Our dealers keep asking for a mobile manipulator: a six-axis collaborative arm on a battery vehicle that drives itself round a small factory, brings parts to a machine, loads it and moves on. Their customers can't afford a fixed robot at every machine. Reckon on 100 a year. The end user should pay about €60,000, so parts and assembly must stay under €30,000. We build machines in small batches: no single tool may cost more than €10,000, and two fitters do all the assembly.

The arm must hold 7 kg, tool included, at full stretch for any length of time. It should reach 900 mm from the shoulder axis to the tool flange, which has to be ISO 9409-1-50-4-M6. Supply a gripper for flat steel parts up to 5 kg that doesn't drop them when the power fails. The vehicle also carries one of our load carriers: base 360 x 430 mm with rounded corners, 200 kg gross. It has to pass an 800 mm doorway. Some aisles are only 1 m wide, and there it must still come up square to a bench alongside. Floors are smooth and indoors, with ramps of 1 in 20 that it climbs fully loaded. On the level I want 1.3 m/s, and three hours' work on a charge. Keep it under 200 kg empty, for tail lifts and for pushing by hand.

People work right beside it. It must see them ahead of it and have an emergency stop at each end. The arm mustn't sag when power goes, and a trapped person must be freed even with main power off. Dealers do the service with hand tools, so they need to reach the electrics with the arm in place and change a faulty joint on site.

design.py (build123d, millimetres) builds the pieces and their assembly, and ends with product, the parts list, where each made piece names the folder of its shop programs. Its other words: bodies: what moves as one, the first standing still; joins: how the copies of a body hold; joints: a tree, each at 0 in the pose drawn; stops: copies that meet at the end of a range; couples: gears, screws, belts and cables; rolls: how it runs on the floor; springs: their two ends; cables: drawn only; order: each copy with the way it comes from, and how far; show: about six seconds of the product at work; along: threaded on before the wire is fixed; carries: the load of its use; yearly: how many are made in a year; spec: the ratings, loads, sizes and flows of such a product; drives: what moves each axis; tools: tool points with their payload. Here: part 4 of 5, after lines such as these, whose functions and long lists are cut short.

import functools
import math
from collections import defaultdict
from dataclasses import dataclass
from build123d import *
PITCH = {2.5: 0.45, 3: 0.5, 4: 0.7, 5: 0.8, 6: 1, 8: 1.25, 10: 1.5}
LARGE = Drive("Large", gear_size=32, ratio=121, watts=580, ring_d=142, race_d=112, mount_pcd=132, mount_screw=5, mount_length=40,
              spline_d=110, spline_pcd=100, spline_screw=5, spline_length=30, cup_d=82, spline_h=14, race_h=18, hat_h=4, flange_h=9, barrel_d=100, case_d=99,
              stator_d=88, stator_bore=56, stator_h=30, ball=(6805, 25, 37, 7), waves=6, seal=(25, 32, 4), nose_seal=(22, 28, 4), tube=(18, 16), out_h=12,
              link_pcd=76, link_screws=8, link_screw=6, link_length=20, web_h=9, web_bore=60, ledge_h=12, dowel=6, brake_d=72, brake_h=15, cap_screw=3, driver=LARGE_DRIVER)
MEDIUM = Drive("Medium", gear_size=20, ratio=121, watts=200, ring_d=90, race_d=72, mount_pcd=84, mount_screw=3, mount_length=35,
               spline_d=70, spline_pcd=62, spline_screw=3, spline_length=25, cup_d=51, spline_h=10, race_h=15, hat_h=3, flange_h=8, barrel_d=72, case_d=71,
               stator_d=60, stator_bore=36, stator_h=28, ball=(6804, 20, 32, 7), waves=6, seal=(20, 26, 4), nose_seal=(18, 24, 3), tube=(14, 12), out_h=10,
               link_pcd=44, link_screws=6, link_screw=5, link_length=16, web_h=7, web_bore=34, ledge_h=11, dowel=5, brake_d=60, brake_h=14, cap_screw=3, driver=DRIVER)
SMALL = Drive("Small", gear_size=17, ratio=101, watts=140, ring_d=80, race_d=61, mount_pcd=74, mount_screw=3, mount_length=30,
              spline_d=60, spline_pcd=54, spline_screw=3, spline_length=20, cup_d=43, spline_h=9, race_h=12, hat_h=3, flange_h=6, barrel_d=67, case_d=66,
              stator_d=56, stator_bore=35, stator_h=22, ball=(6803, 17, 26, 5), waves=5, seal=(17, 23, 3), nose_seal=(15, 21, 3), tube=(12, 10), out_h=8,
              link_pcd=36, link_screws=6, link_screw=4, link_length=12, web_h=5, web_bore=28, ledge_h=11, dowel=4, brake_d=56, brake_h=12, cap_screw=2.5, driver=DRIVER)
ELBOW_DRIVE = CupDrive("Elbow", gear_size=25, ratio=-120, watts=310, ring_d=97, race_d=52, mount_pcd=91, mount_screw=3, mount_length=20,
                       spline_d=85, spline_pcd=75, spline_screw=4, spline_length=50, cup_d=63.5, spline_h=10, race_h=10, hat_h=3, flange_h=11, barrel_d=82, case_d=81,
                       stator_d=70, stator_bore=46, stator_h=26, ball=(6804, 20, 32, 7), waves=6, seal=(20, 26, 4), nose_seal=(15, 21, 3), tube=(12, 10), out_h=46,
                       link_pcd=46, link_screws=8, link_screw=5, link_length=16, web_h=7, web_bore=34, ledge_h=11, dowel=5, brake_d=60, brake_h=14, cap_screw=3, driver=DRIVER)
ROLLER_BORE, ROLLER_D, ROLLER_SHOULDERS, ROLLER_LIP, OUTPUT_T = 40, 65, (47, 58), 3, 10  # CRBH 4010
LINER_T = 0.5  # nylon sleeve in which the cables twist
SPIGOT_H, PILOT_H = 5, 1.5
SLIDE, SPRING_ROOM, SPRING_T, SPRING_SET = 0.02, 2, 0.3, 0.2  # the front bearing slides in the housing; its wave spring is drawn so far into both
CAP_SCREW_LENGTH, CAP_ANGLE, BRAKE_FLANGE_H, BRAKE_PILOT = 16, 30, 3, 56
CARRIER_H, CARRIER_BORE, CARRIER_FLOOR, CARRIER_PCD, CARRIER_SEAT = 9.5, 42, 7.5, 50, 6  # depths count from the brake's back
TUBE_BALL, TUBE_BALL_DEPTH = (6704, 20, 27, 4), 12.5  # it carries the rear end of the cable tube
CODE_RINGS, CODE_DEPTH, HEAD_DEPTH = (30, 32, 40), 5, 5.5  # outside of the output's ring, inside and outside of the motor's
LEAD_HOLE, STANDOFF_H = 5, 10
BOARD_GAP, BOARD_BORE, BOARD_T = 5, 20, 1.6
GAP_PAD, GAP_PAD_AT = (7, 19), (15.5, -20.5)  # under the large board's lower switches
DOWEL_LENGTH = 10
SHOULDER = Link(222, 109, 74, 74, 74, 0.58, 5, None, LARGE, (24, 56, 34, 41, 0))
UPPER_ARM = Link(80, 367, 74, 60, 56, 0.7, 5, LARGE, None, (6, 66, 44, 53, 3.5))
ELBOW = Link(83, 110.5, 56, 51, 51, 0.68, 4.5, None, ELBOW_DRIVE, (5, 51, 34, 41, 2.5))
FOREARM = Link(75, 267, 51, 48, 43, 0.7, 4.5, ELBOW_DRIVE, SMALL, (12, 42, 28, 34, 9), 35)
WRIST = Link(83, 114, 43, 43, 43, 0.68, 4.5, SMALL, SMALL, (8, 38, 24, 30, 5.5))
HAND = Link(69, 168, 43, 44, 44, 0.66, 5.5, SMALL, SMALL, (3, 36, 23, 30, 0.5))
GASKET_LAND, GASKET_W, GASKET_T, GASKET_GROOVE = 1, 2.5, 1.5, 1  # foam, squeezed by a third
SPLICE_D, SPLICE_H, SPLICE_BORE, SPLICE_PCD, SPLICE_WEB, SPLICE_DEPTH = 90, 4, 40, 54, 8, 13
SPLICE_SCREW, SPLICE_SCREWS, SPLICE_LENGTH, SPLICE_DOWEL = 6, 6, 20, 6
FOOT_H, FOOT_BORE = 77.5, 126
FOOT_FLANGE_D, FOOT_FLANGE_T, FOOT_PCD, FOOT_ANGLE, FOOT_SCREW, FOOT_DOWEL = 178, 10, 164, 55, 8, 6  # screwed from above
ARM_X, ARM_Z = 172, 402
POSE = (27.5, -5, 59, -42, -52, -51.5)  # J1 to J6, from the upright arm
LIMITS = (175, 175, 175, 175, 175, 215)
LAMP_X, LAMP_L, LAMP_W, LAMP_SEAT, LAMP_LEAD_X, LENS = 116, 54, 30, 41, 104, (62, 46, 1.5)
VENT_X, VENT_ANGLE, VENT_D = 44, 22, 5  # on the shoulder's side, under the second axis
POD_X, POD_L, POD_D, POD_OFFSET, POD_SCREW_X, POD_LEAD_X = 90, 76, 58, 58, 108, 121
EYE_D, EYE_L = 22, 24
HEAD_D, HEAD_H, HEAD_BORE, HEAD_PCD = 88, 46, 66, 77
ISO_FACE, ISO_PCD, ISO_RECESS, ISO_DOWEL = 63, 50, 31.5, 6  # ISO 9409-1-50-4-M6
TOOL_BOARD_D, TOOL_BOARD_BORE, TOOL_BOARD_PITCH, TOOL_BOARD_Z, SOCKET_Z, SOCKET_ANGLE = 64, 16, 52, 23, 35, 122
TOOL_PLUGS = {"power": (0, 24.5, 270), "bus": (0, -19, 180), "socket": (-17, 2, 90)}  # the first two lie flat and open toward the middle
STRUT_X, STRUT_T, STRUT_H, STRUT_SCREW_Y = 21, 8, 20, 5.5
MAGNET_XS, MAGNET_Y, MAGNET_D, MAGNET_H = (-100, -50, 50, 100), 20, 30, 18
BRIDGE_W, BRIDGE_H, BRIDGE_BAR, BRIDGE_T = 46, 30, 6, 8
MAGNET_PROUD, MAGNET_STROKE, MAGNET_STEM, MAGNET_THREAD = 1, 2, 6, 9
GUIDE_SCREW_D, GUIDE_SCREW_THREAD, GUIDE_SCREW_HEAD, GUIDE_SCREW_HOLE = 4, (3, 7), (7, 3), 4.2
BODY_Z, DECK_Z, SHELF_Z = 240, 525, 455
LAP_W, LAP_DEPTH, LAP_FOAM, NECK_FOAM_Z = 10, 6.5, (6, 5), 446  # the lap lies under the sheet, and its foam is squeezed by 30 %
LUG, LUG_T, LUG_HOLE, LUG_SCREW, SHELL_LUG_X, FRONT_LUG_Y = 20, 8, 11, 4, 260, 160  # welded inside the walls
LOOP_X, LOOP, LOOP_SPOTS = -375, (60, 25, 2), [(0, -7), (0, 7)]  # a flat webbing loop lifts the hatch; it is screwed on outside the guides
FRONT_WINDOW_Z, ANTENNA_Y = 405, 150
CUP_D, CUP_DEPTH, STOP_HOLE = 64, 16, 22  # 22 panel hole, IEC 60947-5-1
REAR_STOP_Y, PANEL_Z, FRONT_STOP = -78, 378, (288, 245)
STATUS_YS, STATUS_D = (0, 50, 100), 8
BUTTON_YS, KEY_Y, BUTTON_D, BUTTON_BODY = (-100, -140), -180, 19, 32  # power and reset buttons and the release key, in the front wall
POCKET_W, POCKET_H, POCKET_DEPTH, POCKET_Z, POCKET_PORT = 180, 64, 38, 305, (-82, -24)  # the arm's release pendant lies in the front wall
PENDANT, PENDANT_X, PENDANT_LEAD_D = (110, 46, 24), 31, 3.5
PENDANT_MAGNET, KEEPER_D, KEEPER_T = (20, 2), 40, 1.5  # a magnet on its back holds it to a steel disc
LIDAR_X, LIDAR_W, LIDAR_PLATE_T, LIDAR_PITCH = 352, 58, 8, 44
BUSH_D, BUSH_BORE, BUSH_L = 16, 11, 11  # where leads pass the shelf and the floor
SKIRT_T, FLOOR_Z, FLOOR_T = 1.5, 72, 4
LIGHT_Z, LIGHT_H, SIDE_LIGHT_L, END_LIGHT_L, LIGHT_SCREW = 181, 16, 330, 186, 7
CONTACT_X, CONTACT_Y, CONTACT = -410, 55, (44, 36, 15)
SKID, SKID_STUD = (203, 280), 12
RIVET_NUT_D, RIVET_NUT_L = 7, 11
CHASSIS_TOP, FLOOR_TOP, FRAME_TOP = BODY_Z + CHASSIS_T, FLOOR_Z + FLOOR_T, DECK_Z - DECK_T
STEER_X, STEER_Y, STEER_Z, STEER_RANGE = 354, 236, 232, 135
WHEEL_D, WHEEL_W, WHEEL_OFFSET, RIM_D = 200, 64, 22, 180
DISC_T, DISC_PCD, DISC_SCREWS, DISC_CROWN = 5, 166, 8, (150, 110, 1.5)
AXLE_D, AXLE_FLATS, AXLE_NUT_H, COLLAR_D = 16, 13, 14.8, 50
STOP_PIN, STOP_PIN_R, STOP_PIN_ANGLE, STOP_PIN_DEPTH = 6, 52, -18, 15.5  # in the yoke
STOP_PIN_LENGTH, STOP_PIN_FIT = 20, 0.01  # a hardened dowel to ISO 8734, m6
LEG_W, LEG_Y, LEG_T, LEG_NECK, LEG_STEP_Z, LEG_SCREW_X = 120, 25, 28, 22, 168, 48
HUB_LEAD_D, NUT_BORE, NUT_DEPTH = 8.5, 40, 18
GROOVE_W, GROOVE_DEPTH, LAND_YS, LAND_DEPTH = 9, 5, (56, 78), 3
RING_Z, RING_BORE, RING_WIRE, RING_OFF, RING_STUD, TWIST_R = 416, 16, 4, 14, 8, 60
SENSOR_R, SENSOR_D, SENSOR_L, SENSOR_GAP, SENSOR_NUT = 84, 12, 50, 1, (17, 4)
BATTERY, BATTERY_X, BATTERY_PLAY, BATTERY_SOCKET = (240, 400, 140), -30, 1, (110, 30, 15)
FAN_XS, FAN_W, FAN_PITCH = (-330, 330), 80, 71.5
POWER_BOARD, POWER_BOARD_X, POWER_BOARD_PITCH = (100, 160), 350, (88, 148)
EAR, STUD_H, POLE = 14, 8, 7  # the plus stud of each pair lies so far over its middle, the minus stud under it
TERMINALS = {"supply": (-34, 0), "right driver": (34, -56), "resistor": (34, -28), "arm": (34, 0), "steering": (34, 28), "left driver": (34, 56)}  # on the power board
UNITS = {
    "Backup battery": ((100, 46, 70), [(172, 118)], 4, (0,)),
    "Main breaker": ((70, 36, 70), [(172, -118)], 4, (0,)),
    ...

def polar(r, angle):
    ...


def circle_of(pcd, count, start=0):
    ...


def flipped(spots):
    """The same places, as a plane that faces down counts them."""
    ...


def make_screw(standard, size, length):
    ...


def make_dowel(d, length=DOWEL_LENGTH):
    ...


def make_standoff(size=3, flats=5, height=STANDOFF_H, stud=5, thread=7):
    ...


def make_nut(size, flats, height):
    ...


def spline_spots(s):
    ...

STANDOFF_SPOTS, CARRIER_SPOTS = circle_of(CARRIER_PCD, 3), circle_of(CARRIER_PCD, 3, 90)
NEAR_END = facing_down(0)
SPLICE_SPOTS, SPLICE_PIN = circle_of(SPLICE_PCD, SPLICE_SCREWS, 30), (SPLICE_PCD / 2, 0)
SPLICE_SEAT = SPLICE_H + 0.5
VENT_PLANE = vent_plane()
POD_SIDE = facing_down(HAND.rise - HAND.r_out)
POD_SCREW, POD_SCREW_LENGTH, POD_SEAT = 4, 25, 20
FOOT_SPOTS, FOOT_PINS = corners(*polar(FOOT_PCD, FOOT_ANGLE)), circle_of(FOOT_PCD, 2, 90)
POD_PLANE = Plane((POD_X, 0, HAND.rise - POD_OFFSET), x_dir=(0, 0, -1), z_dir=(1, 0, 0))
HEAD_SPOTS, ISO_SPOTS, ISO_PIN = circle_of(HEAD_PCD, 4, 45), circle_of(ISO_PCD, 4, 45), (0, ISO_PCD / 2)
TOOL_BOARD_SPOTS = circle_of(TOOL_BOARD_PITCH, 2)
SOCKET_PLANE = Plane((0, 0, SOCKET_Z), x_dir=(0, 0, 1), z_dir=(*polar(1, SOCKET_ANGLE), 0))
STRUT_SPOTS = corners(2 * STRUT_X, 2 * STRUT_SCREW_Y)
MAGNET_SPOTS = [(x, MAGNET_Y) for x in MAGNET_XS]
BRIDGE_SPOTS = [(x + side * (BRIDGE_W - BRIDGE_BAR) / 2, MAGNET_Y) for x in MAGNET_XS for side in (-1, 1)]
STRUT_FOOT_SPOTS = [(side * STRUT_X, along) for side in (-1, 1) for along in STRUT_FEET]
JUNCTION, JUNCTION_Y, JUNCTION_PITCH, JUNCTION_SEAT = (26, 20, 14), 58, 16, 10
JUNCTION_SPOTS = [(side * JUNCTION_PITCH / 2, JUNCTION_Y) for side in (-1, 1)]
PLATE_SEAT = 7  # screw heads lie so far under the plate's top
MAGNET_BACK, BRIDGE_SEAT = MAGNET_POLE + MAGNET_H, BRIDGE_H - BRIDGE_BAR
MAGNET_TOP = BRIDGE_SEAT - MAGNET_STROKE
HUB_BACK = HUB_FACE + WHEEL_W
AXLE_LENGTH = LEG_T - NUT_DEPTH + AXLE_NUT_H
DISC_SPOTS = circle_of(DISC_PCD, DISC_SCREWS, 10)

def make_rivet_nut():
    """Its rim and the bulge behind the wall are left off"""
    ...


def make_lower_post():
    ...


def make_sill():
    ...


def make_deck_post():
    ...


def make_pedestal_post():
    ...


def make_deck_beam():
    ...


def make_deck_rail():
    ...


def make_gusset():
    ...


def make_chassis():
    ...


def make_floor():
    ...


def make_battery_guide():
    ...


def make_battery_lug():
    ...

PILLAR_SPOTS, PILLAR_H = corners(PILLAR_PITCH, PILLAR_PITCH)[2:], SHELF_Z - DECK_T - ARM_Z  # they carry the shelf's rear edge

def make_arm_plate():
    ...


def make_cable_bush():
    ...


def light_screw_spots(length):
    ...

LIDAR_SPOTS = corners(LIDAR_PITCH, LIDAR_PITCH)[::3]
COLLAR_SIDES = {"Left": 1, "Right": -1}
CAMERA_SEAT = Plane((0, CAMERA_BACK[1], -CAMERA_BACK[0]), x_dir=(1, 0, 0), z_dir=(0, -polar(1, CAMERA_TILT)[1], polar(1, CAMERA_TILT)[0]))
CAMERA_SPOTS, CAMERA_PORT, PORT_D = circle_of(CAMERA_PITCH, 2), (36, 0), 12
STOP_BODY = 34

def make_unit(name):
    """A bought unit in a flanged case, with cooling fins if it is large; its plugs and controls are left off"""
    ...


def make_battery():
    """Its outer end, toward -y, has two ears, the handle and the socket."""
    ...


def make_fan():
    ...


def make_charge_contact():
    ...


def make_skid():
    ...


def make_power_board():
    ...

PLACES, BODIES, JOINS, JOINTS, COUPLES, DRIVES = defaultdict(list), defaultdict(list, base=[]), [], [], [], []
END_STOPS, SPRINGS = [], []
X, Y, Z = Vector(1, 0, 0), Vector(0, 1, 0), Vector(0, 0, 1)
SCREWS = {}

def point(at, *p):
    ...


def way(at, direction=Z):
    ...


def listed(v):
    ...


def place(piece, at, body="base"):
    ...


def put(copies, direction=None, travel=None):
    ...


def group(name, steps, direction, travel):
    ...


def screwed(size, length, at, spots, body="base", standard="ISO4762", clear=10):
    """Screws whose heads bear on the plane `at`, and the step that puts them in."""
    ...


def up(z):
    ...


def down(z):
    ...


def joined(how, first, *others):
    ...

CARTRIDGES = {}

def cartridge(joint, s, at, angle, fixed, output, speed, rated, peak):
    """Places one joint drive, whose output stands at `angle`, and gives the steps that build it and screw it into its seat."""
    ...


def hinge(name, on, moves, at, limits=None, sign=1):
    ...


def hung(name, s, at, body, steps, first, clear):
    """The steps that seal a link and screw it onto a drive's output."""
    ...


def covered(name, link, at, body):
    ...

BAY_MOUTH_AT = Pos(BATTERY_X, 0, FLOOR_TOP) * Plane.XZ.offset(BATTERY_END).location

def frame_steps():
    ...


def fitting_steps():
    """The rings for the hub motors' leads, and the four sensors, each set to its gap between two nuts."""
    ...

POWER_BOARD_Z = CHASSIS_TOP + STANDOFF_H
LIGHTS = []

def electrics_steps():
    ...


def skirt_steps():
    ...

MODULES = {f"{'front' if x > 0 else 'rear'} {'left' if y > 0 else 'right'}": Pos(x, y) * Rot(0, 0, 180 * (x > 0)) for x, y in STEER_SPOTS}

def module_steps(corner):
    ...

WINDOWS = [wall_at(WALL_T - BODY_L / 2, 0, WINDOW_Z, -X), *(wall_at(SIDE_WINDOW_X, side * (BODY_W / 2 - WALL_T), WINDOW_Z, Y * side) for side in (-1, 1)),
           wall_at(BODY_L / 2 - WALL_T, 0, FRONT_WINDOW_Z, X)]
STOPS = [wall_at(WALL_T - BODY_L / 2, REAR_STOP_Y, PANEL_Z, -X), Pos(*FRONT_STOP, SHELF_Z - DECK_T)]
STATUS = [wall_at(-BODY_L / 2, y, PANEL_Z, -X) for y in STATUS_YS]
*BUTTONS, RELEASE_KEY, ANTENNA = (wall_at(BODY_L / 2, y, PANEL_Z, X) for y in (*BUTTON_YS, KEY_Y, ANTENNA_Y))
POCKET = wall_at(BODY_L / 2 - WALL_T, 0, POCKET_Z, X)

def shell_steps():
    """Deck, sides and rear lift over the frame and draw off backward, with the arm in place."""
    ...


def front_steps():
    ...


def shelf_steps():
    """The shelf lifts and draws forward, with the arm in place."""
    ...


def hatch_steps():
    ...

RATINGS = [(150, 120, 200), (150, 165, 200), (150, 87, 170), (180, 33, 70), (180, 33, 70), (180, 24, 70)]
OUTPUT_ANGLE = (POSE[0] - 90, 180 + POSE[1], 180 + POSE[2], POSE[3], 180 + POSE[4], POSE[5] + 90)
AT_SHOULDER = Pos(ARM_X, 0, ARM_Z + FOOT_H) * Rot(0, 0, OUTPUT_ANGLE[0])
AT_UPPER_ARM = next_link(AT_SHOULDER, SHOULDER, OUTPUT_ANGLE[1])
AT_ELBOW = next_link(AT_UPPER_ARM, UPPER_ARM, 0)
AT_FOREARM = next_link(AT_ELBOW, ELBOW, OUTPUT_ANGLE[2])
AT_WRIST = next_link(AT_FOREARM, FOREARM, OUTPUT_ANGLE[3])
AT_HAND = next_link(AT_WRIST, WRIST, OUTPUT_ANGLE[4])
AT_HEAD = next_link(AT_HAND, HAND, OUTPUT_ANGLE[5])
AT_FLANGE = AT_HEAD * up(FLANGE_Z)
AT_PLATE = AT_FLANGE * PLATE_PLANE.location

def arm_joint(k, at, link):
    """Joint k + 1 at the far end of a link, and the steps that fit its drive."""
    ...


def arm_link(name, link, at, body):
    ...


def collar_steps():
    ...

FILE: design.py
def arm_steps():
    seat = AT_SHOULDER * NEAR_END.location  # the first drive rides in the shoulder, output down
    at_foot = seat * Rot(0, 0, OUTPUT_ANGLE[0])
    hinge("J1", "base", "shoulder", seat, [-LIMITS[0] - POSE[0], LIMITS[0] - POSE[0]], -1)
    foot, shoulder, at_vent = place("Foot", at_foot), place("Shoulder", AT_SHOULDER, "shoulder"), AT_SHOULDER * VENT_PLANE.location
    vent = place("Vent plug", at_vent, "shoulder")
    joined("press", shoulder, vent)
    steps = [put(shoulder), put(vent, way(at_vent), 10)] + cartridge("J1", LARGE, seat, OUTPUT_ANGLE[0], "shoulder", "base", *RATINGS[0])
    steps = group("waist", steps + hung("foot", LARGE, at_foot, "base", [put(foot)], foot, FOOT_H), Z, 150)
    steps += [screwed(FOOT_SCREW, 20, Pos(ARM_X, 0, ARM_Z + FOOT_FLANGE_T), [spot], clear=FOOT_H) for spot in FOOT_SPOTS] + collar_steps()
    steps += arm_joint(1, AT_SHOULDER, SHOULDER) + arm_link("Upper arm", UPPER_ARM, AT_UPPER_ARM, "upper arm")
    pin = place(f"Dowel {SPLICE_DOWEL}x{DOWEL_LENGTH}", AT_ELBOW * Pos(*SPLICE_PIN, SPLICE_SEAT - DOWEL_LENGTH / 2), "upper arm")
    joined("press", "Upper arm-1", pin)
    steps += [put(pin, way(AT_ELBOW), 10), put(place("Elbow", AT_ELBOW, "upper arm"), way(AT_ELBOW), 20),
              screwed(SPLICE_SCREW, SPLICE_LENGTH, AT_ELBOW * up(SPLICE_SEAT + SPLICE_WEB), SPLICE_SPOTS, "upper arm", clear=ELBOW.rise + ELBOW.r_bend)]
    steps += arm_joint(2, AT_ELBOW, ELBOW) + arm_link("Forearm", FOREARM, AT_FOREARM, "forearm")
    steps += arm_joint(3, AT_FOREARM, FOREARM) + arm_link("Wrist", WRIST, AT_WRIST, "wrist")
    steps += arm_joint(4, AT_WRIST, WRIST) + arm_link("Hand", HAND, AT_HAND, "hand")
    steps += arm_joint(5, AT_HAND, HAND)
    for name, link, at, body in (("Shoulder", SHOULDER, AT_SHOULDER, "shoulder"), ("Upper arm", UPPER_ARM, AT_UPPER_ARM, "upper arm"), ("Elbow", ELBOW, AT_ELBOW, "upper arm"),
                                 ("Forearm", FOREARM, AT_FOREARM, "forearm"), ("Wrist", WRIST, AT_WRIST, "wrist"), ("Hand", HAND, AT_HAND, "hand")):
        steps += covered(name, link, at, body)
    lamp, pod = place("Indicator", AT_HAND, "hand"), place("Wrist camera pod", AT_HAND, "hand")
    eye = place("Wrist camera", AT_HAND * POD_PLANE.location * Pos(4, 0, POD_L - EYE_L), "hand")
    bush = place("Small lead bush", AT_HAND * POD_SIDE.location * Pos(POD_LEAD_X, 0, -HAND.wall - SMALL.z_cap), "hand")
    joined("press", "Hand-1", bush)
    joined("glue", "Hand-1", lamp)
    joined("glue", pod, eye)
    steps += [put(lamp, way(AT_HAND), 10), put(bush, -way(AT_HAND), 10), *group("wrist camera", [put(pod), put(eye, way(AT_HAND, X), 30)], -way(AT_HAND), 15),
              screwed(POD_SCREW, POD_SCREW_LENGTH, AT_HAND * POD_SIDE.location * up(POD_SEAT), [(POD_SCREW_X, 0)], "hand", clear=20)]
    return steps


def magnet_steps(k, bridge):
    """A magnet goes up through the plate with its spring, and hangs on the shoulder screw."""
    body, at = f"magnet {k}", PLACES["Magnet bridge"][k - 1]
    magnet, screw = place("Holding magnet", at, body), place("Shoulder screw", at * up(BRIDGE_H), body)
    spring = place("Magnet spring", at * up(MAGNET_BACK), "tool")
    JOINTS.append({"name": body, "type": "slide", "on": "tool", "moves": body, "at": listed(at.position), "axis": listed(way(at)), "range": [0, MAGNET_STROKE]})
    END_STOPS.extend([{"joint": body, "at": 0, "between": [screw, bridge]}, {"joint": body, "at": MAGNET_STROKE, "between": [magnet, bridge]}])
    SPRINGS.append({"copy": spring, "from": [body, listed(point(at, 0, 0, MAGNET_BACK))], "to": ["tool", listed(point(at, 0, 0, BRIDGE_SEAT))]})
    return [*group(f"sprung {body}", [put(magnet), put(spring, way(at), 25)], -way(at), 45), put(screw, way(at), 20)]

def tool_steps():
    out, normal = way(AT_HEAD), way(AT_PLATE)
    head, flange = place("Tool head", AT_HEAD, "tool"), place("Tool flange", AT_HEAD, "tool")
    socket = AT_HEAD * SOCKET_PLANE.offset(HEAD_D / 2).location
    steps = hung("tool head", SMALL, AT_HEAD, "tool", [put(head), put(place("Tool socket", socket, "tool"), way(socket), 15)], head, HEAD_H)
    pin = place(f"Dowel {ISO_DOWEL}x{DOWEL_LENGTH}", AT_FLANGE * Pos(*ISO_PIN, -DOWEL_LENGTH / 2), "tool")
    joined("press", flange, pin)
    steps += [put([place("Standoff", AT_HEAD * Pos(*spot, SMALL.z_web), "tool") for spot in TOOL_BOARD_SPOTS], out, 45),
              {"put": [place("Tool board", AT_HEAD * up(TOOL_BOARD_Z), "tool")], "from": listed(out), "travel": 30},
              screwed(3, 6, AT_HEAD * up(TOOL_BOARD_Z + BOARD_T), TOOL_BOARD_SPOTS, "tool", "ISO7380", 30),
              put(flange, out, 10), screwed(4, 12, AT_HEAD * up(HEAD_H + 5), HEAD_SPOTS, "tool"), put(pin, out, 10)]
    mount = [put(place("Tool adapter", AT_FLANGE, "tool")), put([place("Tool strut", AT_FLANGE * Pos(side * STRUT_X, 0), "tool") for side in (-1, 1)], out, 20),
             screwed(4, 12, AT_FLANGE * down(4.5), STRUT_SPOTS, "tool")]
    steps += group("tool mount", mount, out, 15) + [screwed(6, 12, AT_FLANGE * up(3.5), ISO_SPOTS, "tool")]
    plate, junction = place("Tool plate", AT_PLATE, "tool"), place("Tool junction", AT_PLATE * Pos(0, JUNCTION_Y), "tool")
    under, bridges = AT_PLATE * down(-PLATE_SEAT), [place("Magnet bridge", AT_PLATE * Pos(*spot), "tool") for spot in MAGNET_SPOTS]
    grip = [put(plate), put(junction, normal, 10), screwed(3, 16, AT_PLATE * up(JUNCTION_SEAT), JUNCTION_SPOTS, "tool"),
            put(bridges, normal, 10), screwed(3, 12, under, flipped(BRIDGE_SPOTS), "tool")]
    grip += [step for k, bridge in enumerate(bridges, 1) for step in magnet_steps(k, bridge)]
    return steps + group("gripper", grip, -normal, 60) + [screwed(4, 12, under, flipped(STRUT_FOOT_SPOTS), "tool")]


ORDER = frame_steps() + fitting_steps() + electrics_steps() + skirt_steps() + [step for corner in MODULES for step in module_steps(corner)]
ORDER += arm_steps() + tool_steps() + shell_steps() + front_steps() + shelf_steps() + hatch_steps()


# ================================================================ Cables
# Rails
#   48 V, 100 A: battery, whose protection board the power button switches - main breaker - contactor 1 - contactor 2 - power board, which fuses five branches:
#     arm, 40 A (its six drives are rated 35 A together): 4 mm2 to J1 and J2 - 15 A fuse on J2's board - 1.5 mm2 to J3 - 8 A fuse on each board - 0.5 mm2 to J4, J5, J6 and tool board
#     left and right wheel driver, 30 A each (rated 15 A): 4 mm2 to the driver, which limits what it draws to 30 A and gives 2 x 25 A peak
#     steering, 20 A (rated 17 A): 1.5 mm2 to each front drive - 8 A fuse - the rear drive of that side
#     braking chopper, 40 A: it stays with the drives when the contactors open, and takes 2 kW at 56 V
#   24 V, 20 A (309 W, 12.9 A, with all on): main breaker's second pole, 16 A - converter, 480 W - backup battery, which fuses six outputs:
#     computer, 5 A: 74 W with depth cameras, inertial sensor, status lamps and rear fan
#     arm controller, 4 A: 40 W
#     router, 1 A: 6 W
#     safety controller, 5 A: 68 W with contactor coils 12, light bars 16, lidar 4, front fan 2, steering sensors 2, and the logic of the drives and the wrist 27
#     base brakes, 5 A: 76 W, four hub brakes of 12 and four steering brakes of 7
#     arm brakes, 3 A: 45 W, two of 10, one of 7 and three of 6
#   Converter and backup battery pass the minus straight through, so the drives' logic and brakes return by the minus of their power lead.
#   Both brake branches pass the safety controller, each by an output of its own, so a fault in one leaves the controller alive.
#   When its input fails (power button, flat battery), the backup battery tells the computer to shut down, and switches off after 60 s: that takes 3 of its 48 Wh.
#   The main breaker's auxiliary contact switches it off at once. The release key starts it cold for 5 minutes, without computer and router: 12 Wh at most.
# From board to board run three leads, each with a slim plug that passes the cable tube: power, EtherCAT, and a control pair of 24 V for the logic and 24 V for the brakes.
# Each joint motor has three wires, and each brake and encoder a lead, all plugged on top of its drive board. The encoders count turns without power.
# Each hub motor has one cable for phases (2.5 mm2), brake and encoder, up through its steering drive to the far terminals of a wheel driver, where it is clamped again.
# A driver runs the front wheel of its own side and the rear wheel of the other, which gives each cable its length to twist.
# Both stop buttons, the reset button and the lidar go to the safety controller. It slows all axes and then, each by two channels, cuts the brakes' 24 V,
# takes the wheel drivers' torque off and drops both contactors, whose mirror contacts it reads back. The logic stays on.
# It reads each wheel's speed and direction from the drivers, and the four steering sensors. It allows more than 0.3 m/s only while all four wheels
# stand within 10 degrees of straight ahead and turn forward, into the lidar's field; a sensor that is dark or cut off counts as steered.
# The release key stands at RUN; at BASE and at ARM the contactors are open. BASE feeds the brakes of wheels and steering only, so the robot can be pushed with its arm held.
# ARM feeds the arm's brakes only while the pendant's enabling switch is held in its middle, and the arm controller lets only the axis chosen on the pendant open its brake.
# The pendant's 2.5 m of lead let its user stand beside the arm and bear the link; a panic grip closes the brake, as letting go does.
# The safety controller also feeds the light bars and the front fan. Depth cameras, inertial sensor, status lamps, rear fan and router go to the computer,
# the lidar's scan and the antenna to the router. Both fans blow in through the floor; the air rises through the chassis and leaves by the slots in the front wall.
# The charging contacts go to the battery's charge port, which is dead until a charger is found.
# Indicator and wrist camera share the 12 V serial plug of the last drive board.
# The tool board makes 24 V, 0.8 A from its 48 V for the four magnets, which hold without it and let go with it. A short lead takes it from the tool socket to the junction.
# Each lead is tied to the frame or a standoff beside its plug; the ties, the plugs' shells and the service loops are left off
CABLES, BEND = [], 3.15  # bends have a radius of so many diameters
CONTACT_H = 16.5  # in a taller plug the wires meet their contacts so far over the board


def lead(d, *stops, finish="black rubber"):
    """A cable along straight runs with round corners. A stop is a point on the base, (body, point), or (body, point, radius) for a wider bend."""
    stops = [s if isinstance(s, tuple) and isinstance(s[0], str) else ("base", s) for s in stops]
    radii, stops = [s[2] if len(s) > 2 else BEND * d for s in stops], [(s[0], Vector(s[1])) for s in stops]
    runs = [(b[1] - a[1]) for a, b in zip(stops, stops[1:])]
    through = [(*stops[0], runs[0])]
    for (body, p), radius, before, after in zip(stops[1:], radii[1:], runs, runs[1:]):
        back = radius * math.tan(math.radians(before.get_angle(after)) / 2)
        through += [(body, p - before.normalized() * back, before), (body, p + after.normalized() * back, after)] if back > 0.01 else [(body, p, after)]
    through.append((*stops[-1], runs[-1]))
    CABLES.append({"d": d, "finish": finish, "through": [[body, listed(p), listed(v.normalized())] for body, p, v in through]})


def terminal(name, dx=0, dy=0, k=0):
    size, places, _, _ = UNITS[name]
    return Vector(places[k][0] + dx, places[k][1] + dy, CHASSIS_TOP + size[2])


def on_power_board(name, pole=0):
    return Vector(POWER_BOARD_X + TERMINALS[name][0], TERMINALS[name][1] + pole * POLE, POWER_BOARD_Z + BOARD_T + STUD_H)


def over(z, a, b, *via):
    """Up from a to the level z, across, and down to b."""
    return [a, (a.X, a.Y, z), *[(*p, z) for p in via], (b.X, b.Y, z), b]


def down_to(z, b):
    return [(b.X, b.Y, z), b]


def on_board(joint, x, y, high):
    """A place over the top of a drive board."""
    s, at, fixed, _ = CARTRIDGES[joint]
    return fixed, point(at * down(s.z_board - BOARD_T), x, y, high)


def plug(joint, name, clear, along=0):
    """Where a lead ends in a mated plug, so far along it, and the place `clear` over that plug."""
    x, y, angle, high = CARTRIDGES[joint][0].driver.plugs[name]
    dx, dy = polar(along, angle)
    return [on_board(joint, x + dx, y + dy, z) for z in (min(high, CONTACT_H), high + clear)]


# Leads from board to board: plug, diameter, place along the plug, colour
CONTROL, BUS = ("control", 2.4, 0, "yellow rubber"), ("bus", 3, 0, "green rubber")
HEAVY, STRONG, LIGHT = [("power", 4.2, -3.6, "black rubber"), ("power", 4.2, 3.6, "red rubber")], ("power", 4.5, 0, "grey rubber"), ("power", 3, 0, "grey rubber")


def through_drive(joint, leads, side="out"):
    """For each lead, its way from a plug of the drive board down the cable tube, where they lie side by side, and out of the output flange."""
    s, _, _, output = CARTRIDGES[joint]
    bearing = lambda x, y, angle, _, along: math.degrees(math.atan2(y + polar(along, angle)[1], x + polar(along, angle)[0]))
    bearings = [bearing(*s.driver.plugs[f"{name} {side}"], along) for name, _, along, _ in leads]
    lanes = circle_of(s.tube[1] / 2 - LINER_T, len(leads), (sum(bearings) - 180 * (len(leads) - 1)) / len(leads))
    for (name, d, along, _), angle in zip(leads, bearings):
        lane, high = lanes[sorted(bearings).index(angle)], s.driver.plugs[f"{name} {side}"][3]
        depth = lambda z: on_board(joint, *lane, s.z_board - BOARD_T - z)
        yield [*plug(joint, f"{name} {side}", BEND * d + 0.5, along), on_board(joint, *lane, high + BEND * d + 0.5), depth(s.z_cap), (output, depth(0)[1]), (output, depth(s.z_web + 4)[1])]


def to_drive(joint, stops, name, d, along=0):
    """On from the last stop, round the bend of a link, to a plug of the drive at its far end."""
    s, at, fixed, _ = CARTRIDGES[joint]
    plugs = s.driver.plugs
    end, before = plug(joint, f"{name} in", plugs["power in"][3] - plugs[f"{name} in"][3] + 4 * d, along)
    run = before[1] - stops[-1][1]
    behind = run.dot(way(at))
    corner = way(at) * behind if behind > 0 else (run - way(at) * behind) * 0.6
    return stops + [(fixed, before[1] - corner)] * (not 0 <= behind <= 2 * BEND * d) + [before, end]


def drive_cables():
    for joint, (s, _, _, _) in CARTRIDGES.items():
        b = s.driver
        on = lambda r, angle, z, u=0, v=0: on_board(joint, polar(r, angle)[0] + u, polar(r, angle)[1] + v, s.z_board - BOARD_T - z)
        loop = lambda name, d: s.z_board - BOARD_T - b.plugs[name][3] - BEND * d - 0.2
        for k, (u, v) in enumerate(circle_of(1.16 * b.wire, 3, b.motor_angle)):
            inside = [(s.lead_r, s.z_stator - s.stator_h), (s.lead_r, s.z_cap - 3), (b.notch_r, s.z_brake + 3), (b.notch_r, loop("motor", b.wire) - (2 - k) * b.wire)]
            lead(b.wire, *[on(r, b.motor_angle, z, u, v) for r, z in inside], *reversed(plug(joint, "motor", (BEND + 2 - k) * b.wire + 0.2, (k - 1) * 2 * b.wire)), finish="red rubber")
        for name, start, side, finish in (("brake", [(BRAKE_PILOT / 2 - 2, s.z_brake), (BRAKE_PILOT / 2 - 2, s.z_brake - 3)], -1, "blue rubber"),
                                          ("encoder", [(CARRIER_BORE / 2, s.z_brake - HEAD_DEPTH - 1)], 1, "white rubber")):
            rise = [(b.notch_r, s.z_brake - HEAD_DEPTH - 1 - 4 * (side < 0)), (b.notch_r, loop(name, 1.4))]
            lead(1.4, *[on(r, b.signal_angle, z, *polar(side, b.signal_angle - 90)) for r, z in start + rise], *reversed(plug(joint, name, BEND * 1.4 + 0.2)), finish=finish)


def arm_cables():
    feeds = [(on_power_board("arm", -1), 368), (on_power_board("arm", 1), 368), (terminal("Arm controller", 88, -30), 380), (terminal("Arm controller", 88, -20), 380)]
    for (_, d, _, finish), stops, (start, z) in zip([*HEAVY, CONTROL, BUS], through_drive("J1", [*HEAVY, CONTROL, BUS], "in"), feeds):
        lead(d, *over(z, start, stops[-1][1]), *reversed(stops[:-1]), finish=finish)
    for name, d, along, finish in (*HEAVY, CONTROL, BUS):
        lead(d, *to_drive("J2", plug("J1", f"{name} {'on' if name == 'power' else 'out'}", 4 * d, along), name, d, along), finish=finish)
    for (name, d, _, finish), stops in zip((STRONG, CONTROL, BUS), through_drive("J2", (STRONG, CONTROL, BUS))):
        lane = (AT_UPPER_ARM.inverse() * Pos(stops[-1][1])).position
        run = [("upper arm", point(AT_UPPER_ARM, x, 2 * lane.Y, UPPER_ARM.rise - 2 * lane.X)) for x in (0, UPPER_ARM.reach + 10)]
        lead(d, *to_drive("J3", stops + run, name, d), finish=finish)
    for (name, d, _, finish), stops in zip((LIGHT, CONTROL, BUS), through_drive("J3", (LIGHT, CONTROL, BUS))):
        lane = (AT_FOREARM.inverse() * Pos(stops[-1][1])).position
        run = [("forearm", point(AT_FOREARM, x, lane.Y, FOREARM.rise - lane.X)) for x in (lane.X, FOREARM.r_in)]
        lead(d, *stops, *run, *reversed(plug("J4", f"{name} in", 30)), finish=finish)
    for first, second in (("J4", "J5"), ("J5", "J6")):
        for (name, d, _, finish), stops in zip((LIGHT, CONTROL, BUS), through_drive(first, (LIGHT, CONTROL, BUS))):
            lead(d, *to_drive(second, stops, name, d), finish=finish)
    head = lambda x, y, z: ("tool", point(AT_HEAD, x, y, TOOL_BOARD_Z + BOARD_T + z))
    for (name, d, _, finish), stops, mouth in zip((LIGHT, BUS), through_drive("J6", (LIGHT, BUS)), (10.5, -15)):
        lead(d, *stops[:-1], head(0, math.copysign(0.5, mouth), 2.2), head(0, mouth, 2.2), finish=finish)
    high, plugged = SOCKET_Z - TOOL_BOARD_Z - BOARD_T, TOOL_PLUGS["socket"][:2]
    lead(2, head(*plugged, 7.5), head(*plugged, 16), head(*polar(26, SOCKET_ANGLE), high), head(*polar(HEAD_D / 2 - 10, SOCKET_ANGLE), high))
    hand = lambda x, z, y=0: ("hand", point(AT_HAND, x, y, HAND.rise + z))
    gap = (SMALL.case_d / 2 + HAND.r_out - HAND.wall) / 2 + 1
    lead(1.6, hand(LAMP_LEAD_X, LAMP_SEAT), hand(LAMP_LEAD_X, gap), hand(53, gap), *reversed(plug("J6", "aux", 22, -1)))
    lead(2, hand(POD_X + POD_L - EYE_L, -POD_OFFSET - 4), hand(POD_LEAD_X, -POD_OFFSET - 4), hand(POD_LEAD_X, -gap), hand(48, -gap), *reversed(plug("J6", "aux", 30, 1)))
    outside = lambda r, z: ("tool", point(AT_HEAD, *polar(r, SOCKET_ANGLE), z))
    lead(4, outside(HEAD_D / 2 + 8, SOCKET_Z), outside(70, SOCKET_Z), outside(70, 70), *[("tool", point(AT_PLATE, 0, JUNCTION_Y - back, 8)) for back in (40, JUNCTION[1] / 2)])
    for k, x in enumerate(MAGNET_XS, 1):
        side, y = math.copysign(1, x), JUNCTION_Y + (abs(x) - 75) / 6
        lead(2, *[(f"magnet {k}", point(AT_PLATE, x, MAGNET_Y + 9, z)) for z in (MAGNET_BACK, 10)], *[("tool", point(AT_PLATE, u, y, 10)) for u in (x, side * JUNCTION[0] / 2)])


def power_cables():
    socket = lambda dx, dz=0, out=0: point(BAY_MOUTH_AT, dx, BATTERY[2] / 2 + dz, BATTERY_SOCKET[2] + out)
    breaker, backup = (lambda dx, dy=0, name=name: terminal(name, dx, dy) for name in ("Main breaker", "Backup battery"))
    for finish, dx, out, end in (("red rubber", 40, 28, breaker(-27)), ("black rubber", 28, 40, breaker(-15))):
        turn = socket(dx, 0, out)
        lead(8, socket(dx), turn, (end.X, turn.Y, turn.Z), (end.X, -30, turn.Z), (end.X, -30, 350), *down_to(350, end), finish=finish)
    lead(8, *over(365, breaker(27, -6), terminal("Contactor", -14, -12)), finish="red rubber")
    lead(8, *over(345, terminal("Contactor", 14), terminal("Contactor", 14, 0, 1)), finish="red rubber")
    lead(8, *over(345, terminal("Contactor", -14, 0, 1), on_power_board("supply", 1)), finish="red rubber")
    lead(8, *over(376, breaker(15, 6), on_power_board("supply", -1), (290, -112)))
    for k, (side, name) in enumerate(((-1, "right driver"), (1, "left driver"))):
        lead(7, *over(392, on_power_board(name), terminal("Wheel driver", 73, -side * 25, k), (384, side * 170)), finish="orange rubber")
    lead(7, *over(328, on_power_board("resistor"), terminal("Braking resistor", 30), (300, -60), (300, -160)), finish="orange rubber")
    lead(5, *over(378, breaker(0, 8), terminal("Converter", 48, -25), (195, 60)), finish="orange rubber")
    lead(5, *over(340, terminal("Converter", 48, 0), backup(-10, 12)))
    for y, x, dx, out in ((-CONTACT_Y, -175, -40, 22), (CONTACT_Y, -190, -30, 32)):
        turn = socket(dx, 0, out)
        lead(6, (CONTACT_X, y, FLOOR_Z), (CONTACT_X, y, turn.Z + y / 10), (x, y, turn.Z + y / 10), (x, turn.Y, turn.Z), turn, socket(dx), finish="red rubber" if y > 0 else "black rubber")
    lead(4, *over(362, backup(-40, 12), terminal("Navigation computer", 53, 80), (-60, 135)))
    for k, z in enumerate((372, 365, 359)):  # its own supply, base brakes, arm brakes
        lead(4, *over(z, backup(10 * k - 30, -12), terminal("Safety controller", 15 - 15 * k, 28), (125 if k else 135, -160)))
    lead(3, *over(369, backup(-25, 12), terminal("Navigation computer", 40, 85), (-60, 135)), finish="yellow rubber")  # shutdown signal
    lead(3, *over(384, breaker(10, -10), backup(10, -12)), finish="yellow rubber")  # remote off
    lead(4, *over(370, backup(-40, 0), terminal("Arm controller", 88, 105)))
    lead(4, *over(335, backup(30, 12), terminal("Router", -25, 20)))


def wheel_cables():
    mouth, groove = LEG_Y - GROOVE_W / 2, LEG_Y + GROOVE_DEPTH - HUB_LEAD_D / 2
    for (corner, at), ring in zip(MODULES.items(), PLACES["Lead ring"]):
        steer, front, left = f"{corner} steer", "front" in corner, "left" in corner
        up_the_leg = [(steer, point(at, 0, y, z)) for y, z in ((mouth, (WHEEL_D + COLLAR_D) / 2), (mouth, 131), (groove, 144), (groove, 194.5), (0, 212), (0, STEER_Z))]
        end = terminal("Wheel driver", -73 if front else 73, 0, left == front)
        over_end = Vector(end.X, end.Y, RING_Z + (0 if front else -14 if left else 36))  # the rear leads cross
        wide = [point(at, 0, 0, RING_Z), point(ring, 0, 0, RING_OFF + 4 * front), over_end]
        lead(HUB_LEAD_D, *up_the_leg, point(at, 0, 0, STEER_Z + 80), *[("base", p, TWIST_R) for p in wide], end)
    for k, (side, name) in enumerate(((-1, "right"), (1, "left"))):
        front, rear = (lambda kind, steer=f"{end} {name} steer": plug(steer, kind, 0)[0][1] for end in ("front", "rear"))
        driver = lambda dx, dy: terminal("Wheel driver", dx, side * dy, k)
        starts = [on_power_board("steering") + X * 3 * side, terminal("Safety controller", 45, -28 + 8 * k), driver(73, 32)]
        for (kind, d, _, finish), start, z, via in zip((STRONG, CONTROL, BUS), starts, (402, 358, 368), ([(395, 252)] * k, [(272, -105), (272, 105)] * k, [])):
            lead(d, *over(z, start, front(f"{kind} in"), *via), finish=finish)
        for (kind, d, _, finish), z in zip((LIGHT, CONTROL, BUS), (366, 358, 354)):
            lead(d, *over(z, front(f"{kind} out"), rear(f"{kind} in"), (290, side * 285), (-380 if kind == "bus" else -290, side * 285)), finish=finish)
        lead(3, *over(362, terminal("Arm controller", -88, side * 105), driver(-73, -30)), finish="green rubber")
        lead(5, *over(350 + 50 * k, terminal("Safety controller", -45, 28 - 56 * (not k)), driver(60, -36 if k else 20), *[(-30, -185)] * k), finish="yellow rubber")


def signal_cables():
    safety = lambda dx, dy: terminal("Safety controller", dx, dy)
    computer = lambda dx, dy: terminal("Navigation computer", dx, dy)
    rear, front = (point(at, 0, 0, -CUP_DEPTH - STOP_BODY) for at in STOPS)
    lead(4, rear, (-300, rear.Y, rear.Z), (-60, -200, rear.Z), *down_to(rear.Z, safety(-45, 0)), finish="yellow rubber")
    lead(4, front, (front.X, front.Y, 385), (275, 150, 385), (285, -205, 385), *down_to(385, safety(45, 25)), finish="yellow rubber")
    lead(4, (LIDAR_X, -2.5, SHELF_Z + LIDAR_PLATE_T), (LIDAR_X, -2.5, 426), (LIDAR_X, -190, 426), *down_to(426, safety(45, 10)))
    lead(4, *over(408, Vector(LIDAR_X, 2.5, SHELF_Z + LIDAR_PLATE_T), terminal("Router", 25, -25), (290, 150)), finish="green rubber")
    power, reset = (point(at, 0, 0, -BUTTON_BODY) for at in BUTTONS)
    socket = point(BAY_MOUTH_AT, 50, BATTERY[2] / 2 - 10, BATTERY_SOCKET[2])
    lead(3, power, (400, power.Y, PANEL_Z), (280, -42, PANEL_Z + 8), (280, -42, socket.Z), (130, -42, socket.Z), (130, socket.Y - 14, socket.Z), socket - Y * 14, socket, finish="yellow rubber")
    lead(3, reset, (400, reset.Y, PANEL_Z), (400, -165, 348), *down_to(348, safety(15, 10)), finish="yellow rubber")
    lead(3, point(RELEASE_KEY, -3, 0, -BUTTON_BODY), (300, KEY_Y - 3, PANEL_Z), *down_to(PANEL_Z, safety(0, 10)), finish="yellow rubber")
    lead(3, point(RELEASE_KEY, 3, 0, -BUTTON_BODY), (400, KEY_Y + 3, PANEL_Z), (290, -130, 392), (290, 115, 392), *down_to(392, terminal("Backup battery", 40)), finish="yellow rubber")
    pendant, turn, inside = point(POCKET, PENDANT_X - PENDANT[0] / 2, -10, -22), point(POCKET, *POCKET_PORT, -22), point(POCKET, *POCKET_PORT, -POCKET_DEPTH - 18)
    lead(PENDANT_LEAD_D, pendant, turn, *over(344, inside, safety(0, -32), (inside.X, -150)), finish="yellow rubber")
    runs = [(396, safety(-15, -5), (-60, -260)), (390, safety(-30, -5), (-80, 140), (-80, -225)), (320, safety(45, -36)), (342, safety(30, 35), (290, 150), (290, -180))]
    for at, (z, *route) in zip(PLACES["Steering sensor"], runs):
        lead(4, *over(z, point(at, 0, 0, SENSOR_L), *route), finish="yellow rubber")
    lead(3, *over(335, safety(45, -5), terminal("Contactor", 0, -16), (280, -185)), finish="yellow rubber")
    lead(3, *over(432, safety(30, -5), terminal("Contactor", 0, 16, 1), (315, -190)), finish="yellow rubber")
    lead(4, *over(366, safety(-30, 28), terminal("Arm controller", 88, -100), (-12, -195)), finish="yellow rubber")
    lead(4, *over(372, computer(53, 0), terminal("Arm controller", -88)), finish="green rubber")
    lead(4, *over(384, computer(53, 60), terminal("Router", -25, -20), (-60, 190)), finish="green rubber")
    lead(3, *over(345, terminal("Inertial sensor"), computer(20, 85)))
    lead(3, point(ANTENNA, 0, 0, -14), (300, ANTENNA_Y, PANEL_Z), *down_to(PANEL_Z, terminal("Router", 25, -10)))
    for at, port, *via in zip(WINDOWS, (computer(-53, -36), computer(53, -65), computer(53, 30), computer(53, 15)), ([], [], [], [(300, 115, 425), (0, 115, 425)])):
        back, bend = (point(at * CAMERA_SEAT.location, *CAMERA_PORT, z) for z in (0, -22))
        lead(3.5, back, bend, *(via[0] or [(bend.X, bend.Y, 425)]), *down_to(425, port))
    for at in STATUS:
        lead(3, point(at, 0, 0, -18), *down_to(PANEL_Z, computer(-53, min(at.position.Y, 90))))
    (front_bar, left, rear_bar, right), back = (on for on, _ in LIGHTS), -SKIRT_T - 10
    lead(3, point(front_bar, -60, 0, back), (280, -60, LIGHT_Z), (280, -60, 318), (280, -190, 318), *down_to(318, safety(30, -18)))
    lead(3, point(rear_bar, 20, 0, back), (-412, -20, LIGHT_Z), (-412, -20, 328), (-300, -135, 328), (-60, -190, 328), *down_to(328, safety(-45, -12)))
    lead(3, point(left, 20, 0, back), (-20, 283, LIGHT_Z), (-20, 283, 408), (-20, -200, 408), *down_to(408, safety(-45, 15)))
    lead(3, point(right, -20, 0, back), (-20, -283, LIGHT_Z), (-20, -283, 325), *down_to(325, safety(-30, -32)))
    lead(3, (FAN_XS[1] - FAN_W / 2, -25, 88), (276, -25, 88), (276, -25, 324), (276, -190, 324), *down_to(324, safety(15, -25)))
    lead(3, (FAN_XS[0] - FAN_W / 2, 25, 88), (-412, 25, 88), (-412, 25, 335), *down_to(335, computer(-53, 25)))


for harness in (drive_cables, arm_cables, power_cables, wheel_cables, signal_cables):
    harness()


# ================================================================ Pieces
WHITE, BLACK, SILVER = "#f1efea paint", "#151515 paint", "aluminium"
ALUMINIUM, CAST, SHEET, STEEL = "aluminium 6061-T6", "aluminium A356", "aluminium 5052-H32", "mild steel S235"
PIECES = {}


def made(material, finish, *names):
    PIECES.update({name: {"folder": name.lower().replace(" ", "_"), "material": material, "finish": finish} for name in names})


def bought(name, sold_as, grams, finish="steel", material="steel", threads=()):
    PIECES[name] = {"bought": sold_as, "finish": finish, "material": material, "grams": grams, **({"threads": list(threads)} if threads else {})}


def threads(spots, d, start, end, male=False, pitch=None):
    return [{"male": male, "d": d, "pitch": pitch or PITCH[d], "from": [*spot, start], "to": [*spot, end]} for spot in spots]


made(CAST, WHITE, "Shoulder", "Upper arm", "Elbow", "Forearm", "Wrist", "Hand")
made("PA12", WHITE, "Shoulder cover", "Upper arm cover", "Elbow cover", "Forearm cover", "Wrist cover", "Hand cover", "Wrist camera pod", "Left collar", "Right collar", "Pendant pocket")
made("ABS", "#f1efea plastic", "Camera pod")
made(ALUMINIUM, WHITE, "Foot", "Tool head", "Stop cup")
made(ALUMINIUM, SILVER, "Tool flange", "Tool adapter", "Tool strut", "Tool plate", "Magnet bridge", "Wheel disc", "Large carrier", "Carrier")
made(ALUMINIUM, BLACK, "Steering pot", "Steering yoke", "Wheel leg", "Lead guard")
made(SHEET, WHITE, "Deck", "Shelf", "Rear wall", "Front wall", "Side wall", "Shell lug", "Hatch", "Corner guide")
made(SHEET, "#d8c020 paint", "Lidar plate")
made("structural steel S355", BLACK, "Chassis plate")
made(STEEL, BLACK, "Floor plate", "Lower post", "Sill", "Pedestal post", "Gusset", "Arm plate", "Deck post", "Deck beam", "Deck rail", "Battery guide", "Battery lug")
made("steel DC01", BLACK, "Side skirt", "End skirt")
made("stainless steel 304", "steel", "Magnet spring")
made("FR4", "green", "Large drive board", "Drive board", "Power board", "Tool board")

# Grams of stator, rotor, brake, brake disc, flexspline, outer race, inner race, circular spline and wave generator
GRAMS = {"Large": (570, 235, 405, 60, 220, 740, 520, 440, 330), "Elbow": (305, 160, 245, 35, 65, 90, 60, 175, 180),
         "Medium": (270, 80, 220, 35, 70, 250, 190, 125, 110), "Small": (180, 70, 165, 25, 55, 185, 100, 85, 70)}
BRAKES = {"Large": (10, 3), "Elbow": (7, 1.5), "Medium": (7, 1.5), "Small": (6, 0.7)}  # W and N m
made(ALUMINIUM, SILVER, "Elbow gear case", "Elbow bearing cap", "Elbow output hub")

for s in (LARGE, ELBOW_DRIVE, MEDIUM, SMALL):
    made(ALUMINIUM, SILVER, *(f"{s.name} {name}" for name in ("housing", "rear cap", "output flange", "cable tube")))
    made("alloy steel 42CrMo4", "steel", f"{s.name} rotor shaft")
    motor = f"frameless servo motor {s.stator_d}x{s.stator_h} 48 V {s.watts} W"
    brake = "spring-applied holding brake {} mm 24 V {} W {} N m, with centring recess {} H7".format(s.brake_d, *BRAKES[s.name], s.centring_d)
    if s is ELBOW_DRIVE:
        gear = f"strain wave reducer component set size {s.gear_size} ratio {-s.ratio}, cup type, high torque"
        rollers = f"crossed roller bearing {ROLLER_BORE}x{ROLLER_D}x{s.race_h}, sealed, preloaded"
    else:
        gear = rollers = f"strain wave reducer unit size {s.gear_size} ratio {s.ratio - 1}, hat type, high torque, with crossed roller bearing"
    for name, sold_as, grams in zip(("stator", "rotor", "brake", "brake disc", "flexspline", "outer race", "inner race", "circular spline", "wave generator"),
                                    [motor] * 2 + [brake] * 2 + [gear, rollers, rollers, gear, gear], GRAMS[s.name]):
        bought(f"{s.name} {name}", sold_as, grams, {"stator": "copper", "brake": "blackened steel"}.get(name, "steel"))
    PIECES[f"{s.name} brake"]["threads"] = threads(CARRIER_SPOTS, 3, s.z_brake, s.z_brake + 7)
    if s is not ELBOW_DRIVE:
        PIECES[f"{s.name} inner race"]["threads"] = threads(spline_spots(s), s.spline_screw, s.z_race, s.z_hat + 1)
    PIECES[f"{s.name} bearing inner ring"] = PIECES[f"{s.name} bearing outer ring"] = {"bought": f"BEARING {s.ball[0]}"}
    for name, (bore, outside, width) in (("shaft seal", s.seal), ("nose seal", s.nose_seal)):
        bought(f"{s.name} {name}", f"radial shaft seal {bore}x{outside}x{width} NBR", 2, "black rubber", "rubber NBR")
    bought(f"{s.name} wave spring", f"wave spring washer {s.ball[2] - 5}x{s.ball[2] - 0.4}x{SPRING_T}, {s.waves} waves, for bearing preload", 0.5, material="spring steel")
    PIECES[f"{s.name} wave spring"]["flexible"] = True
    bought(f"{s.name} seam seal", f"dust lip seal {s.spigot_d}x{s.mouth_d}x{SPIGOT_H} NBR", round(s.ring_d / 30), "grey rubber", "rubber NBR")
    bought(f"{s.name} liner", f"nylon sleeve {s.tube[1]}x{LINER_T}, cut to length", round(s.tube[1] / 6), "white plastic", "PA12")
    bought(f"{s.name} lead bush", f"rubber cable bush {s.driver.lead_hole}x{s.ball[3] + 2}", 0.2, "black rubber", "rubber NBR")
    encoder = f"dual inductive absolute encoder {CARRIER_BORE} mm, bores {s.stub_d} and {s.tube_seat}, with turn counter, 3.3 V"
    for name, grams, finish, material in (("motor encoder", 9, SILVER, "aluminium"), ("output encoder", 5, SILVER, "aluminium"), ("read head", 4, "green", "FR4")):
        bought(f"{s.name} {name}", encoder, grams, finish, material)
    PIECES[f"Dowel {s.dowel}x{DOWEL_LENGTH}"] = {"bought": f"ISO2338 {s.dowel}x{DOWEL_LENGTH}"}
for name, (standard, size, length) in SCREWS.items():
    PIECES[name] = {"bought": f"{standard} M{size}x{length}"}
PIECES["Sunk screw M5x20"]["finish"] = PIECES["Sunk screw M4x10"]["finish"] = WHITE
PIECES["Button screw M3x8"]["finish"] = "blackened steel"
PIECES.update({"Axle nut": {"bought": "ISO4032 M16x1.5"}, "Skid nut": {"bought": "ISO4032 M6"}, "Lamp nut": {"bought": "ISO4035 M8x1"}})
for ring in ("inner", "outer"):
    bought(f"Tube bearing {ring} ring", "thin ball bearing {}-2Z, {}x{}x{}".format(*TUBE_BALL), 3)
for link in ("Shoulder", "Upper arm", "Elbow", "Forearm", "Wrist", "Hand"):
    bought(f"{link} gasket", f"self-adhesive closed-cell EPDM foam strip {GASKET_W}x{GASKET_T}, cut to length", 0.2, "black rubber", "foam")
bought("Neck gasket", f"self-adhesive closed-cell EPDM foam strip {GASKET_W}x{GASKET_T}, cut to length", 0.2, "black rubber", "foam")
for name in COLLAR_SIDES:
    bought(f"{name} lap gasket", "self-adhesive closed-cell EPDM foam strip {}x{}, cut to length".format(*LAP_FOAM), 2, "black rubber", "foam")

HUB_MOTOR = "geared hub motor 8 inch 48 V 350 W with 24 V 12 W 20 N m brake, encoder, moulded tyre and torsion lead for 180 degrees a metre"
bought("Hub motor stator", HUB_MOTOR, 3400, threads=threads([(0, 0)], AXLE_D, AXLE_LENGTH, 4, True, 1.5))
bought("Hub motor rotor", HUB_MOTOR, 1900, SILVER, "aluminium", threads(DISC_SPOTS, 3, DISC_T - HUB_BACK, DISC_T - HUB_BACK + 8))
bought("Tyre", HUB_MOTOR, 420, "black rubber", "rubber NR")
bought(f"Dowel {STOP_PIN}x{STOP_PIN_LENGTH}", f"ISO8734 {STOP_PIN}x{STOP_PIN_LENGTH} hardened dowel pin, m6", 4.4)
bought("Axle cap", "blanking plug 40 mm", 4, "black rubber", "TPE")
bought("Rivet nut", "flush-head rivet nut M5", 2, "zinc steel", threads=threads([(0, 0)], 5, 0, -RIVET_NUT_L))
bought("Standoff", "hexagon standoff M3x10 male-female", 2, "brass", "brass", threads([(0, 0)], 3, 0, -5, True) + threads([(0, 0)], 3, STANDOFF_H, 3))
bought("Short standoff", f"hexagon standoff M3x{BOARD_GAP} male-female", 1, "brass", "brass", threads([(0, 0)], 3, 0, -5, True) + threads([(0, 0)], 3, BOARD_GAP, 1))
bought("Gap pad", "self-adhesive thermal gap pad {}x{}, 6 W/m K".format(*GAP_PAD), 3, "grey rubber", "silicone")
bought("Vent plug", f"push-in membrane vent {VENT_D} mm", 0.2, "black rubber", "TPE")
bought("Shelf pillar", f"hexagon standoff M4x{PILLAR_H} male-female", 15, "zinc steel", threads=threads([(0, 0)], LUG_SCREW, 0, -6, True) + threads([(0, 0)], LUG_SCREW, PILLAR_H, PILLAR_H - 10))
bought("Cable bush", f"rubber cable bush {BUSH_D}x{BUSH_L}", 1.5, "black rubber", "rubber NBR")
bought("Battery", "lithium battery pack 48 V 40 Ah with handle, protection board, thermistor, 125 A fuse, remote switch input and switched charge port", 21000, "#2a4a80 paint")
bought("Backup battery", "DC UPS 24 V 20 A with 2 Ah lithium battery, protection board, thermistor, six fused outputs, buffer timer, shutdown signal, remote-off and cold-start inputs", 700, "dark grey paint", "aluminium")
bought("Arm controller", "robot controller 24 V 40 W, EtherCAT master with three ports", 3600, "dark grey paint")
bought("Navigation computer", "fanless industrial computer 24 V 60 W", 2400, "black paint", "aluminium")
bought("Wheel driver", "two-channel servo driver 48 V 2 x 25 A with safe torque off, safe speed and direction outputs, and brake outputs on a 24 V supply of their own", 850, "#30508a paint", "aluminium")
bought("Converter", "DC converter 48 V to 24 V 480 W, non-isolated, with common minus", 650, SILVER, "aluminium")
bought("Safety controller", "safety controller 24 V 5 W, two-channel, with contactor outputs, two 5 A brake outputs on supplies of their own, and speed and direction monitor", 420, "yellow plastic", "PC")
bought("Router", "wireless router 24 V 6 W", 200, "grey paint", "aluminium")
bought("Antenna", "panel antenna 2.4 and 5 GHz with M19 stud", 30, "black plastic", "PC", threads([(0, 0)], BUTTON_D, 0, -14, True, 1))
bought("Braking resistor", "braking resistor 1.5 ohm with chopper, 2 kW for 2 s, 100 W steady", 280, SILVER, "aluminium")
bought("Contactor", "DC contactor 48 V 100 A, coil 24 V 6 W, with mirror contact and precharge", 380, "black plastic", "PA6")
bought("Inertial sensor", "inertial sensor 24 V", 60, "orange paint", "aluminium")
bought("Main breaker", "DC circuit breaker and isolator switch 80 V, poles of 100 A and 16 A, with auxiliary contact and minus bar", 260, "light grey plastic", "PA6")
bought("Fan", "fan 80x25 24 V 2 W with filter", 90, "black plastic", "PBT-GF30")
bought("Charge contact", "charging contact block 60 V 20 A", 80, "black plastic", "PA6")
bought("Skid", "steel glide 24 mm with M6 stud", 28, "zinc steel", threads=threads([(0, 0)], 6, 0, SKID_STUD, True))
for name, length in (("Side light bar", SIDE_LIGHT_L), ("End light bar", END_LIGHT_L)):
    bought(name, f"LED light bar {length} mm 24 V 4 W green", length // 3, "#20f0b0 plastic", "PC", threads(light_screw_spots(length), 3, -SKIRT_T, -SKIRT_T - 8))
bought("Depth camera", "stereo depth camera 90x25x25, USB 5 V", 72, "black paint", "aluminium", threads(CAMERA_SPOTS, 3, 0, 5))
bought("Stop button", "emergency stop switch 22 mm, two break contacts", 55, "#c0281e plastic", "PA6", threads([(0, 0)], STOP_HOLE, 0, -14, True, 1))
bought("Stop nut", "panel nut M22x1", 4, "black plastic", "PA6", threads([(0, 0)], STOP_HOLE, 0, 5, False, 1))
bought("Status lamp", "LED panel lamp 8 mm 24 V", 4, "dark grey plastic", "PC", threads([(0, 0)], STATUS_D, 0, -12, True, 1))
bought("Push button", "flush push-button switch 19 mm 60 V 2 A", 20, "chrome", "stainless steel 304", threads([(0, 0)], BUTTON_D, 0, -14, True, 1))
bought("Key switch", "key switch 19 mm 60 V 2 A, three positions, three poles", 35, "chrome", "stainless steel 304", threads([(0, 0)], BUTTON_D, 0, -14, True, 1))
bought("Release pendant", "hand-held pendant 24 V with six-way selector switch, three-position enabling switch and 2.5 m lead", 220, "dark grey plastic", "PA6")
bought("Pendant keeper", f"self-adhesive steel disc {KEEPER_D}x{KEEPER_T} for magnets", 15, "zinc steel")
PIECES["Pendant magnet"] = {"bought": "MAGNET {}x{}".format(*PENDANT_MAGNET)}
bought("Button nut", "panel nut M19x1", 3, "chrome", "brass", threads([(0, 0)], BUTTON_D, 0, 3, False, 1))
bought("Lidar", "2D safety lidar sensor 24 V 4 W", 170, "black plastic", "PC", threads(LIDAR_SPOTS, 4, 0, 7))
bought("Lift loop", "nylon webbing loop {1} mm wide, {0} mm long, sewn flat, with two eyelets for M3".format(*LOOP), 3, "black plastic", "PA6")
bought("Indicator", "LED indicator lamp 12 V 1 W green, oval, with serial control", 6, "#30f0b0 plastic", "PC")
bought("Wrist camera", "marker-reading camera module 22 mm 12 V 1 W, with serial link", 20, "black plastic", "aluminium")
bought("Tool socket", "panel socket M8, 8 poles", 8, "chrome", "brass", threads([(0, 0)], 8, 0, -10, True, 1))
bought("Holding magnet", "permanent holding electromagnet 30 mm 160 N, released by 24 V 4.5 W", 90, "zinc steel", threads=threads([(0, 0)], GUIDE_SCREW_THREAD[0], MAGNET_TOP, MAGNET_TOP - MAGNET_THREAD))
bought("Shoulder screw", f"socket shoulder screw ISO 7379 {GUIDE_SCREW_D}x{BRIDGE_H - MAGNET_TOP} M{GUIDE_SCREW_THREAD[0]}", 2,
       threads=threads([(0, 0)], GUIDE_SCREW_THREAD[0], MAGNET_TOP - BRIDGE_H, MAGNET_TOP - BRIDGE_H - GUIDE_SCREW_THREAD[1], True))
bought("Lead ring", f"screw-in cable guide ring {RING_BORE} mm with M5 stud", 3, "black plastic", "PA6", threads([(0, 0)], 5, 0, -RING_STUD, True))
bought("Steering sensor", "safety inductive sensor M12x1 24 V 0.5 W, flush, 3 mm on aluminium, two outputs", 30, "chrome", "stainless steel 304",
       threads([(0, 0)], SENSOR_D, SENSOR_L - 8, 0, True, 1))
bought("Sensor nut", "lock nut M12x1", 4, "chrome", "brass", threads([(0, 0)], SENSOR_D, 0, SENSOR_NUT[1], False, 1))
bought("Tool junction", "junction block 24 V, 4 ways", 12, "black plastic", "PA6")


def copies(piece, shape):
    return [at * shape for at in PLACES[piece]]


def screws(piece):
    return copies(piece, make_screw(*SCREWS[piece]))


if __name__ == "__main__":
    assembly = Compound(children=[
        *copies("Chassis plate", make_chassis()),  # Chassis plate
        *copies("Floor plate", make_floor()),  # Floor plate
        *copies("Battery guide", make_battery_guide()),  # Battery guide
        *copies("Battery lug", make_battery_lug()),  # Battery lug
        *copies("Lower post", make_lower_post()),  # Lower post
        *copies("Sill", make_sill()),  # Sill
        *copies("Pedestal post", make_pedestal_post()),  # Pedestal post
        *copies("Arm plate", make_arm_plate()),  # Arm plate
        *copies("Deck post", make_deck_post()),  # Deck post
        *copies("Deck beam", make_deck_beam()),  # Deck beam
        *copies("Deck rail", make_deck_rail()),  # Deck rail
        *copies("Gusset", make_gusset()),  # Gusset
        *copies("Dowel 6x10", make_dowel(6)),  # Dowel 6x10
        *copies("Rivet nut", make_rivet_nut()),  # Rivet nut
        *copies("Cable bush", make_cable_bush()),  # Cable bush
        *copies("Battery", make_battery()),  # Battery
        *copies("Fan", make_fan()),  # Fan
        *copies("Charge contact", make_charge_contact()),  # Charge contact
        *copies("Skid", make_skid()),  # Skid
        *copies("Skid nut", make_nut(6, 10, 5.2)),  # Skid nut
        *copies("Inertial sensor", make_unit("Inertial sensor")),  # Inertial sensor
        *copies("Backup battery", make_unit("Backup battery")),  # Backup battery
        *copies("Main breaker", make_unit("Main breaker")),  # Main breaker
        *copies("Arm controller", make_unit("Arm controller")),  # Arm controller
        *copies("Navigation computer", make_unit("Navigation computer")),  # Navigation computer
        *copies("Wheel driver", make_unit("Wheel driver")),  # Wheel driver
        *copies("Converter", make_unit("Converter")),  # Converter
        *copies("Safety controller", make_unit("Safety controller")),  # Safety controller
        *copies("Router", make_unit("Router")),  # Router
        *copies("Braking resistor", make_unit("Braking resistor")),  # Braking resistor
        *copies("Contactor", make_unit("Contactor")),  # Contactor
        *copies("Standoff", make_standoff()),  # Standoff
        *copies("Power board", make_power_board()),  # Power board
